We sell low-cost build-it-yourself vehicle kits online, mostly to hobbyists and school clubs.
We need an unpowered tracked chassis kit: a bare rolling base on two tracks, pushed by hand at first, to which the customer later adds a deck, motor and batteries.

1. We expect 20,000 kits a year. This is a cheap product. Use no more than six different kinds of part, because packing mistakes come back as returns.
2. It ships as loose parts in a flat mailer, 340 × 240 × 25 mm inside. The parts weigh 110 g or less in all.
3. The customer builds it at home with no glue and no special tools, and can take it apart again.
4. Assembled, it fits our storage tray: at most 225 mm wide, 215 mm long and 65 mm high. The frame clears the floor by at least 20 mm.
5. An open bay of at least 110 mm across by 115 mm along is left in the middle for the customer's electronics.
6. It works with our existing kit range: 2 mm shafts, gears and pulleys that push on to them, plates with holes on a 5 mm grid, and 2 mm self-tapping or M2 screws.
7. It carries 200 g. A drive added later may put 0.027 N·m into each track without the track slipping on its wheels.
8. Bent and cracked parts are a common complaint. It must survive a 25 N press by hand on either side of the frame, midway along, and a 25 N inward pinch at the edge of a wheel.
9. It rolls freely on dry indoor floors. The tracks stay on when it is pushed either way, with no adjustment by the customer.

Processes and suppliers are open.

The designer's answer:

**What the load cases say**

The payload is only 2 N. The hard cases are hands: 25 N on the frame, 25 N at a wheel's edge, and whatever it takes to put the kit together. The kit range fixes the shaft at 2 mm, so I can't answer a bending load with a thicker one.

**Two shafts that also hold the frame together**

The first choice is four stub axles or two through-axles. Stubs would let each track run at its own speed, but the two sides would then need a cross member and the stubs would need retainers. With beam, track and two wheel parts, that makes seven kinds of part against a limit of six. Two through-axles carry both sides, with light straps to keep them apart, and I end at six kinds: beam, axle, inner wheel half, outer wheel half, track and strap. The price is that both tracks are locked together, so the chassis runs straight only. The brief doesn't ask for steering.

The wheelbase must be a multiple of 5 mm. The bay needs at least 121 mm between axle centres, because a 6 mm strap lies over each axle. The tray allows 215 − 57.4 = 157.6 mm, once a 52 mm wheel with 2.7 mm of track all round is taken off. I choose 135 mm. Wheel size is bounded the same way: 20 mm under a beam that hangs 5 mm below the axle needs a wheel radius of at least 22.3 mm, and the 65 mm height allows 29.8 mm. I take 26 mm.

Across the chassis, a 200 mm axle leaves 125 mm between the beams, with 2.5 mm from each beam to the inner hub.

A pinch at the wheel's rim, 26 mm from the axis, bends the axle with 25 × 26 = 650 N·mm. A 2 mm rod has a section modulus of 0.785 mm³, so the stress is about 830 MPa. Annealed stainless, at roughly 250 MPa yield, would stay bent. Hard-drawn stainless spring wire yields near 1,200 MPa, so the axle is that: straightened, cut to length and chamfered 0.3 mm at each end. It needs no hardening or plating, and it stays plain so that kit gears push on.

**A track with no tensioner**

A toothed wheel would need matching pitch on a soft belt and some means of keeping it tight. The customer isn't to adjust anything, so I put the tension in the loop itself and drive by friction. The inner loop is moulded at 2 × 135 + 2π × 24.4 = 423 mm. Round 52 mm wheels it has to be 433 mm, a stretch of 2.4%. I estimate 1.74 N in each run when new and 1.17 N after the TPE relaxes; samples must confirm both.

At a friction of 0.4 and half a turn of wrap, the tension ratio is 3.51. Relaxed, the track passes 2 × 1.17 × 2.51/4.51 = 1.30 N, or 34 N·mm at the rim. The worst corner sets the loop's length. A loop that is 0.4% long stretches by 2.0% and passes 28 N·mm. With the payload over the other axle, only a quarter of the chassis's own weight, 0.25 N, presses on the wheel, and it adds 2.6 N·mm. That gives about 31 against the 27 N·mm asked. A 426 mm loop would pass about 22 there.

The track is 22 mm wide, with 47 slats on four endless strips. The wheel rims run under the narrow windows between the strips and touch the slats. Two rows of lugs, 3 mm high, run between the wheel's two discs. To climb a rim, a lug must lengthen the loop by π × 3 = 9.4 mm, which nearly doubles the tension by my estimate.

The track is injection moulded in TPE, in its running shape, round a core. Two outer plates part at its middle and draw along the slats, so no slat hooks on the bends. The strips' backs slope 3° toward the edges to suit.

**A wheel that comes apart at the middle**

The lugs need a groove between two discs. In one piece, that groove is an undercut for a mould that opens along the axle, and the wheel would be 26.2 mm long, too thick for the mailer. So a wheel is two PP halves pushed on hub to hub, each from a plain two-plate mould parted at its disc. Both use the same core. The inner half's bore goes through; the outer half's is closed by a 1.2 mm cap that stops on the axle's end. The axle's length then sets the track gauge, and the customer measures nothing.

Each half grips the axle over 3 mm at 1.90 ± 0.035 mm. From the grip to the meeting face the bore is 2.01 to 2.15 mm and only keeps the disc square. At 0.1 mm tight the bore's skin strains about 5%; unfilled PP yields there and doesn't crack. I estimate 100 N to push a half on. After creep it should hold about 40 N·mm, against 27/2 = 13.5 N·mm per half; at the loose limit of the fit it holds about 18.

The inner hub stands 1.5 mm beyond the blades, so a beam that slides outward meets the hub first.

**The beam**

A solid 10 × 10 mm bar would sink and cool slowly in the mould, and two of them would add about 12 g, which breaks the weight limit. I make it an ABS channel, open below, with 2 mm walls and closed ends. It is injection moulded with two side slides for the cross holes. There are 29 holes through the sides and 29 in the top, all at 5 mm pitch. The front axle uses the second cross hole and the rear axle the last. The same beam serves both sides.

The cross holes are plain bearings at 2.45 mm. The two runs of a new track pull each axle end with 3.5 N, which bows it; I estimate that the wheels toe in by 1.8°. Over the 9.4 mm between the holes' outer lead-ins that takes up 0.30 mm of the 0.45 mm clearance, or 0.34 mm with a loop that is 0.4% short. A 2.25 mm hole would bind. Friction at one bearing is about 0.3 × 3.6 N × 1 mm = 1.1 N·mm, too little to earn a bush.

With 25 N midway, the beam sees 25 × 135/4 = 844 N·mm, or about 11 MPa at a holed section. ABS yields near 40 MPa.

On the axles alone, only friction would hold the beams apart, and if they crept inward the bay would be lost. Two PP straps tie them until a deck does. Each lies across the beams over an axle, with a peg at each end in a top hole. The pegs taper from 1.86 to 1.6 mm, so that they jam in any hole from 1.65 to 1.75 mm. A 3 mm rib stiffens each strap from below; I estimate that the pair buckles at 34 N, above a hand's 25 N. The strap comes from a plain two-plate mould.

**Building it and getting back in**

Lay the beams holes up and the same way round, and push both axles through. Slide the beams aside and hold the axle close to its end: with 30 mm free it buckles at about 410 N, but held at its far end it could buckle under the push. Push an inner half well on, spokes outward. Push an outer half on until its cap stops, then draw the inner half back against it. Lay a strap over each axle and pinch its pegs home, with a finger under the beam: about 50 N straight down there, with nothing under the beam, would bend the axle. Hook each track on one wheel and stretch it over the other.

There are no cables and no bought mechanisms. To add a gear outside a beam, where 5 mm at most is free with the frame slid over, the customer takes off one track and the wheel at that end of the axle. For a gear in the bay both tracks come off, so that the axle can be drawn back through the beam. Either way the straps come off too, so that the beams slide aside when the wheel goes back on. A strap can't go back over a gear in the bay, because its rib lies within 1 mm of the axle; a deck or a plate must tie the beams there instead. A deck long enough to cover the straps goes on after they are pulled out. A deck screw directly over an axle may reach only 3.5 mm into the beam.

**Check against the brief**

1. Six kinds of part: met. Cost: not costed; prices for the moulds and parts are needed before release.
2. Mailer: met. The deepest part is the track, at 22 mm; eight wheel halves and two tracks lie in 208 × 214 mm, with beams, axles and straps beside them. Mass: met. The parts as drawn sum to about 103 g.
3. No glue or special tools: to be tested. A hub at the tight limit, on an axle 0.02 mm oversize, may need 155 N, which is a lot for a hand. If hands can't manage it, the tolerance of the bore or the axle must be narrowed before release. Taking apart: to be tested too, as a new hub grips about as hard coming off. The two wheel halves also look alike, and the instructions must tell them apart.
4. Size: met, at 202.4 wide, 192.4 long and 57.4 mm high with tracks fitted. Floor clearance: met, about 23.5 mm.
5. Bay: met, at 125 mm between the beams and 129 mm between the straps.
6. Kit range: met for the shaft, hole grid and screws. The straps hold the beams 135 mm apart between centres, which meets a plate's grid.
7. Payload: met, as all 2 N midway on one beam give only 0.9 MPa. Drive: met by my estimate. A relaxed loop that is also 0.4% long passes about 31 N·mm with the payload over the other axle, against 27.
8. Press: met. Even with the straps off and a beam slid to the middle of the axles, each axle sees 12.5 × 176/4 = 550 N·mm, or 700 MPa. The same press directly over one axle, with the beam slid there, would bend it, so straps or a deck must tie the beams in use. Pinch: the axle holds; the PP wheel is to be tested, and needs thicker spokes if it cracks or stays bent. An outward pull is weaker, because a loose-limit hub on an axle 0.02 mm undersize may let go at about 18 N after creep.
9. Free rolling and tracks staying on: to be tested. A track that climbs off calls for taller lugs; axles that drag call for less toe-in or more clearance in the beam.

design.py (build123d, millimetres) builds the pieces and their assembly, and ends with product, the parts list, where each made piece names the folder of its shop programs. Its other words: bodies: what moves as one, the first standing still; joins: how the copies of a body hold; joints: a tree, each at 0 in the pose drawn; holds_by: the pair that keeps a setting, or hand, or load; stops: copies that meet at the end of a range; couples: gears, screws, belts and cables; rolls: how it runs on the floor; order: each copy with the way it comes from, and how far; show: about six seconds of the product at work; along: threaded on before the wire is fixed; carries: the load of its use; yearly: how many are made in a year; spec: the ratings, loads, sizes and flows of such a product; tools: tool points with their payload; tolerances: datums, sizes and fits that matter, by piece.

FILE: design.py
"""Tracked chassis kit: an unpowered rolling chassis on two through-axles."""

import math

from build123d import *


# Kit system: 2 mm shafts, holes on a 5 mm grid
GRID = 5
AXLE_D = 2  # plain from end to end, so that the kit's gears and pulleys push on
AXLE_L = 200
LEAD_IN = 0.3  # on the shaft ends and at the mouths of their holes
DRAFT = 0.5  # degrees, on the moulded walls

# Beam: a channel with closed ends, open below
BEAM_L = 150
BEAM_W = 10
BEAM_H = 10
BEAM_WALL = 2
BEAM_EDGE_R = 0.4
HOLE_COUNT = 29
TOP_HOLE_D = 1.7  # pilot hole for a 2 mm self-tapping or M2 screw, which forms its own thread
TOP_MOUTH_D = 2
CROSS_HOLE_D = 2.45  # running fit on the 2 mm kit shaft, with room for its bow under the tracks' pull
RIB_COUNT = 7
RIB_PITCH = 4 * GRID
RIB_SHIFT = -GRID / 2  # the ribs stand between the holes
RIB_T = 1  # at the root, which leaves room for an ISO 4032 M2 nut under the next hole
RIB_H = 5
RIB_ROOT_R = 0.2
POCKET_R = 0.5
MARK_D = 1.2
MARK_DEPTH = 0.1
MARK_X = 2.6
MARK_SPAN = 100

# Wheel halves: a disc with blades on one face and spokes on the other; two of them, hub to hub, are one wheel
DISC_D = 52
DISC_T = 1.4
DISC_AT = 7.5  # from the middle of the wheel
RIM_R = 0.4  # on both edges of the disc; it leads the track's lugs in
HUB_D = 6.4
HUB_L = 12
NOSE_L = 1  # more on the inboard hub: it keeps the beam off the blades when the wheel toes in or the beam cocks
BORE_D = 1.9  # press fit on the 2 mm kit shaft; a ground pin forms it
BORE_TOL = 0.035  # each way, checked with pin gauges
GRIP_L = 3  # of that fit, short enough for a hand to push on and pull off
GUIDE_D = 2.15  # at the meeting face; the rest of the bore just clears the shaft and keeps the disc square
CAP_T = 1.2  # closes the outer half's bore, and stops on the shaft's end
BLADE_COUNT = 8
BLADE_ROOT_R = 10
BLADE_TIP_R = 24.1
BLADE_T = 1.2
BLADE_OUT = 4  # from the middle of the disc toward the side of the wheel
SPOKE_H = 6.7  # from the middle of the disc toward the other half
SPOKE_T = 1.5
SPOKE_TIP_R = 21.1  # clear of the track's lugs
ROOT_R = 0.4  # where hub, blades and spokes meet the disc

# Track: slats on four endless strips, which leave three windows in each gap
TRACK_W = 22
# The track's preload is in its sizes: it is drawn as moulded, 423 long inside, and so TRACK_GRIP into the rims.
# Fitted, it lies on them with 1.7 N in each run (1.2 once relaxed), and the chassis is 192.4 long and 57.4 high
TRACK_GRIP = 1.6
SLAT_COUNT = 47
SLAT_L = 5.8
SLAT_T = 2.7
SLAT_CROWN = 0.6
SLAT_BEVEL = 0.8
SLAT_PHASE = -0.2  # pitches from the middle of the upper run to a slat
DIMPLE_DEPTH = 0.15  # of the two oval dimples in each tread
DIMPLE_R = 1  # of a dimple's floor, along the track
DIMPLE_SWEEP_R = 6  # of the arc on which the centre of that radius runs across the track
STRIP_T = 1.4  # over the rims
STRIP_DRAFT = 3  # degrees: the strips' backs fall toward the track's edges, where the mould shuts on the windows
STRIPS = ((4, 6), (9, 10.5))  # edges, to each side of the middle
LUG_GAP = 5  # between the two rows of guide lugs
LUG_W = 4
LUG_L = 4
LUG_H = 3  # to climb a rim the lugs must stretch the loop by 9 mm, which nearly doubles its tension
LUG_TAPER = 10  # degrees

# Strap: keeps the beams apart until the builder's deck does
STRAP_W = 6
STRAP_T = 2
STRAP_RIB_L = 120  # between the beams
STRAP_RIB_T = 1.2
STRAP_RIB_H = 3  # clear of the axle below
PEG_D = 1.86  # at the root; it jams in a top hole of the beam
PEG_L = 2.5
PEG_TAPER = 3  # degrees

# Chassis
WHEELBASE = 27 * GRID
BEAM_SPAN = 27 * GRID  # set by the straps, and on the grid of the kit's plates
BEAM_SHIFT = -GRID / 2  # front axle in the second cross hole, rear axle in the last
BLADE_ANGLES = {(-1, -1): 18, (1, -1): 10, (-1, 1): 39, (1, 1): 21}
TRACK_X = AXLE_L / 2 - HUB_L
TRACK_R = DISC_D / 2 - TRACK_GRIP
AXLE_Z = TRACK_R + SLAT_T
LUG_SPAN = LUG_GAP + LUG_W
BEAM_PLAY = TRACK_X - HUB_L - NOSE_L - (BEAM_SPAN + BEAM_W) / 2
BEAM_TRAVEL = [-BEAM_PLAY, BEAM_PLAY]  # of both beams together, to the hubs on either side

PAYLOAD_KG = 0.2  # a gear motor, cells and a board
TRACK_TORQUE = 0.027  # N m a track, for a drive that the builder adds; the through-axles tie both tracks, so it runs straight
HAND_N = 25  # a press on a beam, or a pinch on a wheel's rim


def make_axle():
    """Along x, centred."""
    with BuildPart() as axle:
        with BuildSketch(Plane.YZ):
            Circle(AXLE_D / 2)
        extrude(amount=AXLE_L / 2, both=True)
        chamfer(axle.edges().filter_by(GeomType.CIRCLE), LEAD_IN)
    return axle.part


def beam_pockets():
    """The beam's hollow, less its cross ribs."""
    roof = Plane.XY.offset(BEAM_H / 2 - BEAM_WALL)
    with BuildPart() as pockets:
        with BuildSketch(Plane.XY.offset(-BEAM_H / 2)):
            Rectangle(BEAM_W - 2 * BEAM_WALL, BEAM_L - 2 * BEAM_WALL)
        extrude(amount=BEAM_H - BEAM_WALL, taper=DRAFT)
        fillet(pockets.edges().filter_by_position(Axis.Z, -BEAM_H / 4, BEAM_H), POCKET_R)

        with BuildSketch(roof):
            with Locations((0, RIB_SHIFT)), GridLocations(0, RIB_PITCH, 1, RIB_COUNT):
                Rectangle(BEAM_W, RIB_T)
        extrude(amount=-RIB_H, taper=DRAFT, mode=Mode.SUBTRACT)
        rib_roots = pockets.edges(Select.LAST).filter_by(Axis.X).group_by(Axis.Z)[-1]
        fillet(rib_roots, RIB_ROOT_R)
    return pockets.part


def make_beam():
    """Along y, with the cross holes at z = 0."""
    pockets = beam_pockets()
    with BuildPart() as beam:
        with BuildSketch(Plane.XY.offset(-BEAM_H / 2)):
            Rectangle(BEAM_W, BEAM_L)
        extrude(amount=BEAM_H, taper=DRAFT)
        fillet(beam.edges().filter_by_position(Axis.Z, -BEAM_H / 4, BEAM_H), BEAM_EDGE_R)

        # Cored out from below
        add(pockets, mode=Mode.SUBTRACT)

        # Top holes for the builder's screws, and two small moulding marks
        with Locations((0, 0, BEAM_H / 2)):
            with GridLocations(0, GRID, 1, HOLE_COUNT):
                CounterSinkHole(TOP_HOLE_D / 2, TOP_MOUTH_D / 2, BEAM_H / 2, 90)
            with Locations((MARK_X, 0)), GridLocations(0, MARK_SPAN, 1, 2):
                Hole(MARK_D / 2, MARK_DEPTH)

        # Cross holes: any of them is a plain bearing for an axle
        for side in (-1, 1):
            with Locations(Plane((side * BEAM_W / 2, 0, 0), x_dir=(0, 1, 0), z_dir=(side, 0, 0))):
                with GridLocations(GRID, 0, HOLE_COUNT, 1):
                    CounterSinkHole(CROSS_HOLE_D / 2, CROSS_HOLE_D / 2 + LEAD_IN, BEAM_W / 2, 90)
    return beam.part


def wheel_body(hub_l):
    """A wheel half before its bore. About z; z = 0 is the hub face that meets the other half."""
    middle = Plane.XY.offset(DISC_AT)
    with BuildPart() as wheel:
        with BuildSketch(middle):
            Circle(DISC_D / 2)
        extrude(amount=DISC_T / 2, both=True)
        fillet(wheel.edges().filter_by(GeomType.CIRCLE), RIM_R)

        with BuildSketch(middle) as hub:
            Circle(HUB_D / 2)
        extrude(hub.sketch, hub_l - DISC_AT, taper=DRAFT)
        extrude(hub.sketch, -DISC_AT, taper=DRAFT)

        with BuildSketch(middle) as blades:
            with PolarLocations((BLADE_ROOT_R + BLADE_TIP_R) / 2, BLADE_COUNT):
                SlotOverall(BLADE_TIP_R - BLADE_ROOT_R, BLADE_T)
        extrude(blades.sketch, BLADE_OUT, taper=DRAFT)

        # Behind each blade a spoke runs to the hub, and carries a side load on the rim
        with BuildSketch(middle) as spokes:
            with PolarLocations((BORE_D + SPOKE_TIP_R) / 2, BLADE_COUNT):
                SlotOverall(SPOKE_TIP_R - BORE_D, SPOKE_T)
        extrude(spokes.sketch, -SPOKE_H, taper=DRAFT)

        # Hub, blades and spokes blend into both faces of the disc
        disc_faces = wheel.faces().filter_by(Plane.XY).sort_by(SortBy.AREA)[-2:]
        fillet([edge for face in disc_faces for root in face.inner_wires() for edge in root.edges()], ROOT_R)
    return wheel.part


def hub_bore():
    """From the meeting face: a lead-in, the drafted guide, and the short parallel grip at the far end."""
    mouth, grip, grip_from = GUIDE_D / 2, BORE_D / 2, HUB_L - LEAD_IN - GRIP_L
    throat = mouth - (grip_from - 2 * LEAD_IN) * math.tan(math.radians(DRAFT))
    with BuildPart() as bore:
        with BuildSketch(Plane.XZ):
            Polygon((0, 0), (mouth + LEAD_IN, 0), (mouth, LEAD_IN), (throat, grip_from - LEAD_IN), (grip, grip_from), (grip, HUB_L), (0, HUB_L), align=None)
        revolve(axis=Axis.Z)
    return bore.part


def make_wheel_half():
    """The inboard half: the shaft passes through it, from the blade side. The nose is bored clear down to the grip's lead-in."""
    body, bore = wheel_body(HUB_L + NOSE_L), hub_bore()
    with BuildPart() as wheel:
        add(body)
        add(bore, mode=Mode.SUBTRACT)
        with Locations((0, 0, HUB_L)):
            CounterSinkHole(BORE_D / 2, BORE_D / 2 + LEAD_IN, GRIP_L, 90)
    return wheel.part


def make_outer_wheel_half():
    """The outboard half: its bore is blind, so the shaft's length sets the gauge of the wheels"""
    body, bore = wheel_body(HUB_L + CAP_T), hub_bore()
    with BuildPart() as wheel:
        add(body)
        add(bore, mode=Mode.SUBTRACT)
    return wheel.part


def slat_places():
    """Even steps round the loop: each origin lies on the inner face, with x outward and y along the track."""
    bend_r = TRACK_R + STRIP_T / 2
    half_loop = WHEELBASE + math.pi * bend_r
    places = []
    for k in range(SLAT_COUNT):
        half, run = divmod(WHEELBASE / 2 + (k + SLAT_PHASE) * 2 * half_loop / SLAT_COUNT, half_loop)
        wrap = math.degrees(max(run - WHEELBASE, 0) / bend_r)
        centre = Pos(0, min(run, WHEELBASE) - WHEELBASE / 2)
        places.append(Rot(Z=180 * half) * centre * Rot(Z=wrap) * Pos(TRACK_R, 0))
    return places


def slat():
    """A crowned tread bar, with stock under it for the curve of the inner face."""
    edge, end = TRACK_W / 2, SLAT_T - SLAT_CROWN
    over_lug = SLAT_T - SLAT_CROWN * (LUG_SPAN / TRACK_W) ** 2
    with BuildPart() as bar:
        with BuildSketch(Plane.XZ):
            with BuildLine():
                Polyline((end, edge), (-STRIP_T, edge), (-STRIP_T, -edge), (end, -edge))
                ThreePointArc((end, -edge), (SLAT_T, 0), (end, edge))
            make_face()
        extrude(amount=SLAT_L / 2, both=True)
        chamfer(bar.edges().filter_by(GeomType.CIRCLE), SLAT_BEVEL)
        for side in (-1, 1):
            with Locations((over_lug - DIMPLE_DEPTH + DIMPLE_R + DIMPLE_SWEEP_R, 0, side * LUG_SPAN / 2)):
                Torus(DIMPLE_SWEEP_R, DIMPLE_R, rotation=(90, 0, 0), mode=Mode.SUBTRACT)
    return bar.part


def loop(radius):
    """The outline of the track at this distance from the axles."""
    with BuildSketch() as outline:
        SlotCenterToCenter(WHEELBASE, 2 * radius, rotation=90)
    return outline.sketch


def band():
    """All that lies within the backs of the strips."""
    middle = loop(TRACK_R + STRIP_T + DISC_AT * math.tan(math.radians(STRIP_DRAFT)))
    with BuildPart() as within:
        extrude(middle, STRIPS[-1][1], both=True, taper=STRIP_DRAFT)
    return within.part


def make_track():
    """The loop lies in the xy plane, long in y."""
    tread, places, backs = slat(), slat_places(), band()
    inner, outer = loop(TRACK_R), loop(TRACK_R + SLAT_T)
    with BuildPart() as track:
        for side in (-1, 1):
            for near, far in STRIPS:
                with BuildSketch(Plane.XY.offset(side * near)):
                    add(outer)
                extrude(amount=side * (far - near))
        add(backs, mode=Mode.INTERSECT)
        with Locations(*places):
            add(tread)
        extrude(inner, TRACK_W, both=True, mode=Mode.SUBTRACT)

        # Two guide lugs under each slat run between the discs of the wheels and keep the track on
        lug_root = Plane.ZY.offset(-STRIP_T / 2).location
        with BuildSketch(*[Plane(place * lug_root) for place in places]):
            with GridLocations(LUG_SPAN, 0, 2, 1):
                Rectangle(LUG_W, LUG_L)
        extrude(amount=LUG_H + STRIP_T / 2, taper=LUG_TAPER)
    return track.part


def make_strap():
    """Along x, with its underside at z = 0; the rib and the two pegs stand below it."""
    with BuildPart() as strap:
        with BuildSketch():
            SlotOverall(BEAM_SPAN + STRAP_W, STRAP_W)
        extrude(amount=STRAP_T, taper=DRAFT)

        with BuildSketch():
            Rectangle(STRAP_RIB_L, STRAP_RIB_T)
        extrude(amount=-STRAP_RIB_H, taper=DRAFT)

        with BuildSketch():
            with GridLocations(BEAM_SPAN, 0, 2, 1):
                Circle(PEG_D / 2)
        extrude(amount=-PEG_L, taper=PEG_TAPER)
    return strap.part


def wheel_place(side, end, facing):
    """A wheel half on one side (x) and at one end (y), with its blades facing along x."""
    return Pos(side * TRACK_X, end * WHEELBASE / 2, AXLE_Z) * Rot(X=BLADE_ANGLES[side, end]) * Rot(Y=90 * facing)


if __name__ == "__main__":
    beam, axle, track, strap = make_beam(), make_axle(), make_track(), make_strap()
    wheel_half, outer_wheel_half = make_wheel_half(), make_outer_wheel_half()
    assembly = Compound(children=[
        Location((-BEAM_SPAN / 2, BEAM_SHIFT, AXLE_Z)) * beam,  # Beam-1
        Location((BEAM_SPAN / 2, BEAM_SHIFT, AXLE_Z)) * beam,  # Beam-2
        Location((0, -WHEELBASE / 2, AXLE_Z)) * axle,  # Axle-1
        Location((0, WHEELBASE / 2, AXLE_Z)) * axle,  # Axle-2
        *[wheel_place(side, end, -side) * wheel_half for end in (-1, 1) for side in (-1, 1)],  # Wheel half
        *[wheel_place(side, end, side) * outer_wheel_half for end in (-1, 1) for side in (-1, 1)],  # Outer wheel half
        Location((-TRACK_X, 0, AXLE_Z), (0, -90, 0)) * track,  # Track-1
        Location((TRACK_X, 0, AXLE_Z), (0, -90, 0)) * track,  # Track-2
        Location((0, -WHEELBASE / 2, AXLE_Z + BEAM_H / 2)) * strap,  # Strap-1
        Location((0, WHEELBASE / 2, AXLE_Z + BEAM_H / 2)) * strap,  # Strap-2
    ])

# The wheel halves of each axle: left inner, left outer, right inner, right outer
FRONT, REAR = ([f"{half}-{n}" for n in pair for half in ("Wheel half", "Outer wheel half")] for pair in ((1, 2), (3, 4)))
BLUE = "#3cb0f8 plastic"
TURN_TRAVEL = math.pi * DISC_D  # along the floor, for one turn of the wheels

product = {
    "name": "Tracked chassis kit",
    "yearly": 20000,
    "pieces": {
        "Beam": {"folder": "beam", "material": "ABS", "finish": BLUE},
        "Axle": {"folder": "axle", "material": "stainless spring steel 301", "finish": "stainless steel"},  # hard-drawn wire
        "Wheel half": {"folder": "wheel_half", "material": "PP", "finish": BLUE},
        "Outer wheel half": {"folder": "outer_wheel_half", "material": "PP", "finish": BLUE},
        "Track": {"folder": "track", "material": "TPE", "finish": "black rubber"},  # 75 Shore A
        "Strap": {"folder": "strap", "material": "PP", "finish": BLUE},
    },
    "bodies": {
        "frame": ["Beam-1", "Beam-2", "Strap-1", "Strap-2"],
        "tracks": ["Track-1", "Track-2"],
        "front wheels": ["Axle-1", *FRONT],
        "rear wheels": ["Axle-2", *REAR],
    },
    "joins": [[half, "Axle-1", "press"] for half in FRONT] + [[half, "Axle-2", "press"] for half in REAR]
    + [[tie, side, "press"] for tie in ("Strap-1", "Strap-2") for side in ("Beam-1", "Beam-2")],
    "tolerances": {
        half: {"features": [{"at": [0, 0, HUB_L - GRIP_L / 2], "d": BORE_D, "size": [-BORE_TOL, BORE_TOL]}]}
        for half in ("Wheel half", "Outer wheel half")
    },
    "joints": [
        {"name": "frame slide", "type": "slide", "on": "frame", "moves": "tracks", "at": [-BEAM_SPAN / 2, 0, AXLE_Z], "axis": [1, 0, 0], "range": BEAM_TRAVEL, "holds_by": ["Axle-1", "Beam-1"]},
        {"name": "front axle", "type": "hinge", "on": "tracks", "moves": "front wheels", "at": [0, -WHEELBASE / 2, AXLE_Z], "axis": [1, 0, 0]},
        {"name": "rear axle", "type": "hinge", "on": "tracks", "moves": "rear wheels", "at": [0, WHEELBASE / 2, AXLE_Z], "axis": [1, 0, 0]},
    ],
    "stops": [
        {"joint": "frame slide", "at": BEAM_TRAVEL[0], "between": ["Beam-2", FRONT[2]]},
        {"joint": "frame slide", "at": BEAM_TRAVEL[1], "between": ["Beam-1", FRONT[0]]},
    ],
    # Each track lies on both halves of both its wheels, and turns them by friction
    "couples": [
        {"follows": "rear axle", "drive": "front axle", "between": [rear, front], "belt": belt}
        for rear, front, belt in zip(REAR, FRONT, ("Track-1", "Track-1", "Track-2", "Track-2"))
    ],
    # The chassis is sold with no motor or wiring, and is pushed. The floor holds the lower runs, and the wheels roll along them
    "rolls": {"along": [0, -1, 0], "wheels": [["front axle", half] for half in FRONT] + [["rear axle", half] for half in REAR]},
    "order": [
        {"put": ["Beam-1", "Beam-2"]},
        {"put": ["Axle-1", "Axle-2"], "from": [1, 0, 0], "travel": AXLE_L},
        # With the beams slid aside, the shaft is held close to the hub. The inner half is pushed well on, the outer one until
        # its cap stops on the shaft's end, and the inner one is drawn back against it: about 100 N each, and no gauge
        *[{"put": [FRONT[k], REAR[k]], "from": [side, 0, 0], "travel": 3 * HUB_L} for k, side in enumerate((-1, -1, 1, 1))],
        {"put": ["Strap-1", "Strap-2"], "from": [0, 0, 1], "travel": BEAM_H},
        {"put": ["Track-1"], "from": [-1, 0, 0], "travel": 3 * HUB_L},
        {"put": ["Track-2"], "from": [1, 0, 0], "travel": 3 * HUB_L},
    ],
    "show": [{"move": {"roll": TURN_TRAVEL * turns}, "seconds": seconds} for turns, seconds in ((1, 2), (-0.5, 2.5), (0, 1.5))],
    "tools": [{"on": name, "at": [side * BEAM_SPAN / 2, 0, AXLE_Z + BEAM_H / 2], "payload_kg": PAYLOAD_KG / 2} for name, side in (("Beam-1", -1), ("Beam-2", 1))],
    "carries": [{"on": ["Beam-1", "Beam-2"], "newtons": round(9.81 * PAYLOAD_KG)}],
    "spec": {
        "size": [AXLE_L + 2 * CAP_T, WHEELBASE + 2 * AXLE_Z, 2 * AXLE_Z],
        "grams": 103,
        "loads": [
            *[{"joint": name, "newton_metres": 2 * TRACK_TORQUE} for name in ("front axle", "rear axle")],
            {"on": "Beam-1", "newtons": HAND_N, "way": [0, 0, -1], "at": [-BEAM_SPAN / 2, 0, AXLE_Z + BEAM_H / 2]},
            {"on": FRONT[3], "newtons": HAND_N, "way": [-1, 0, 0], "at": [TRACK_X + DISC_AT + DISC_T / 2, -WHEELBASE / 2, AXLE_Z + BLADE_TIP_R]},
        ],
    },
}
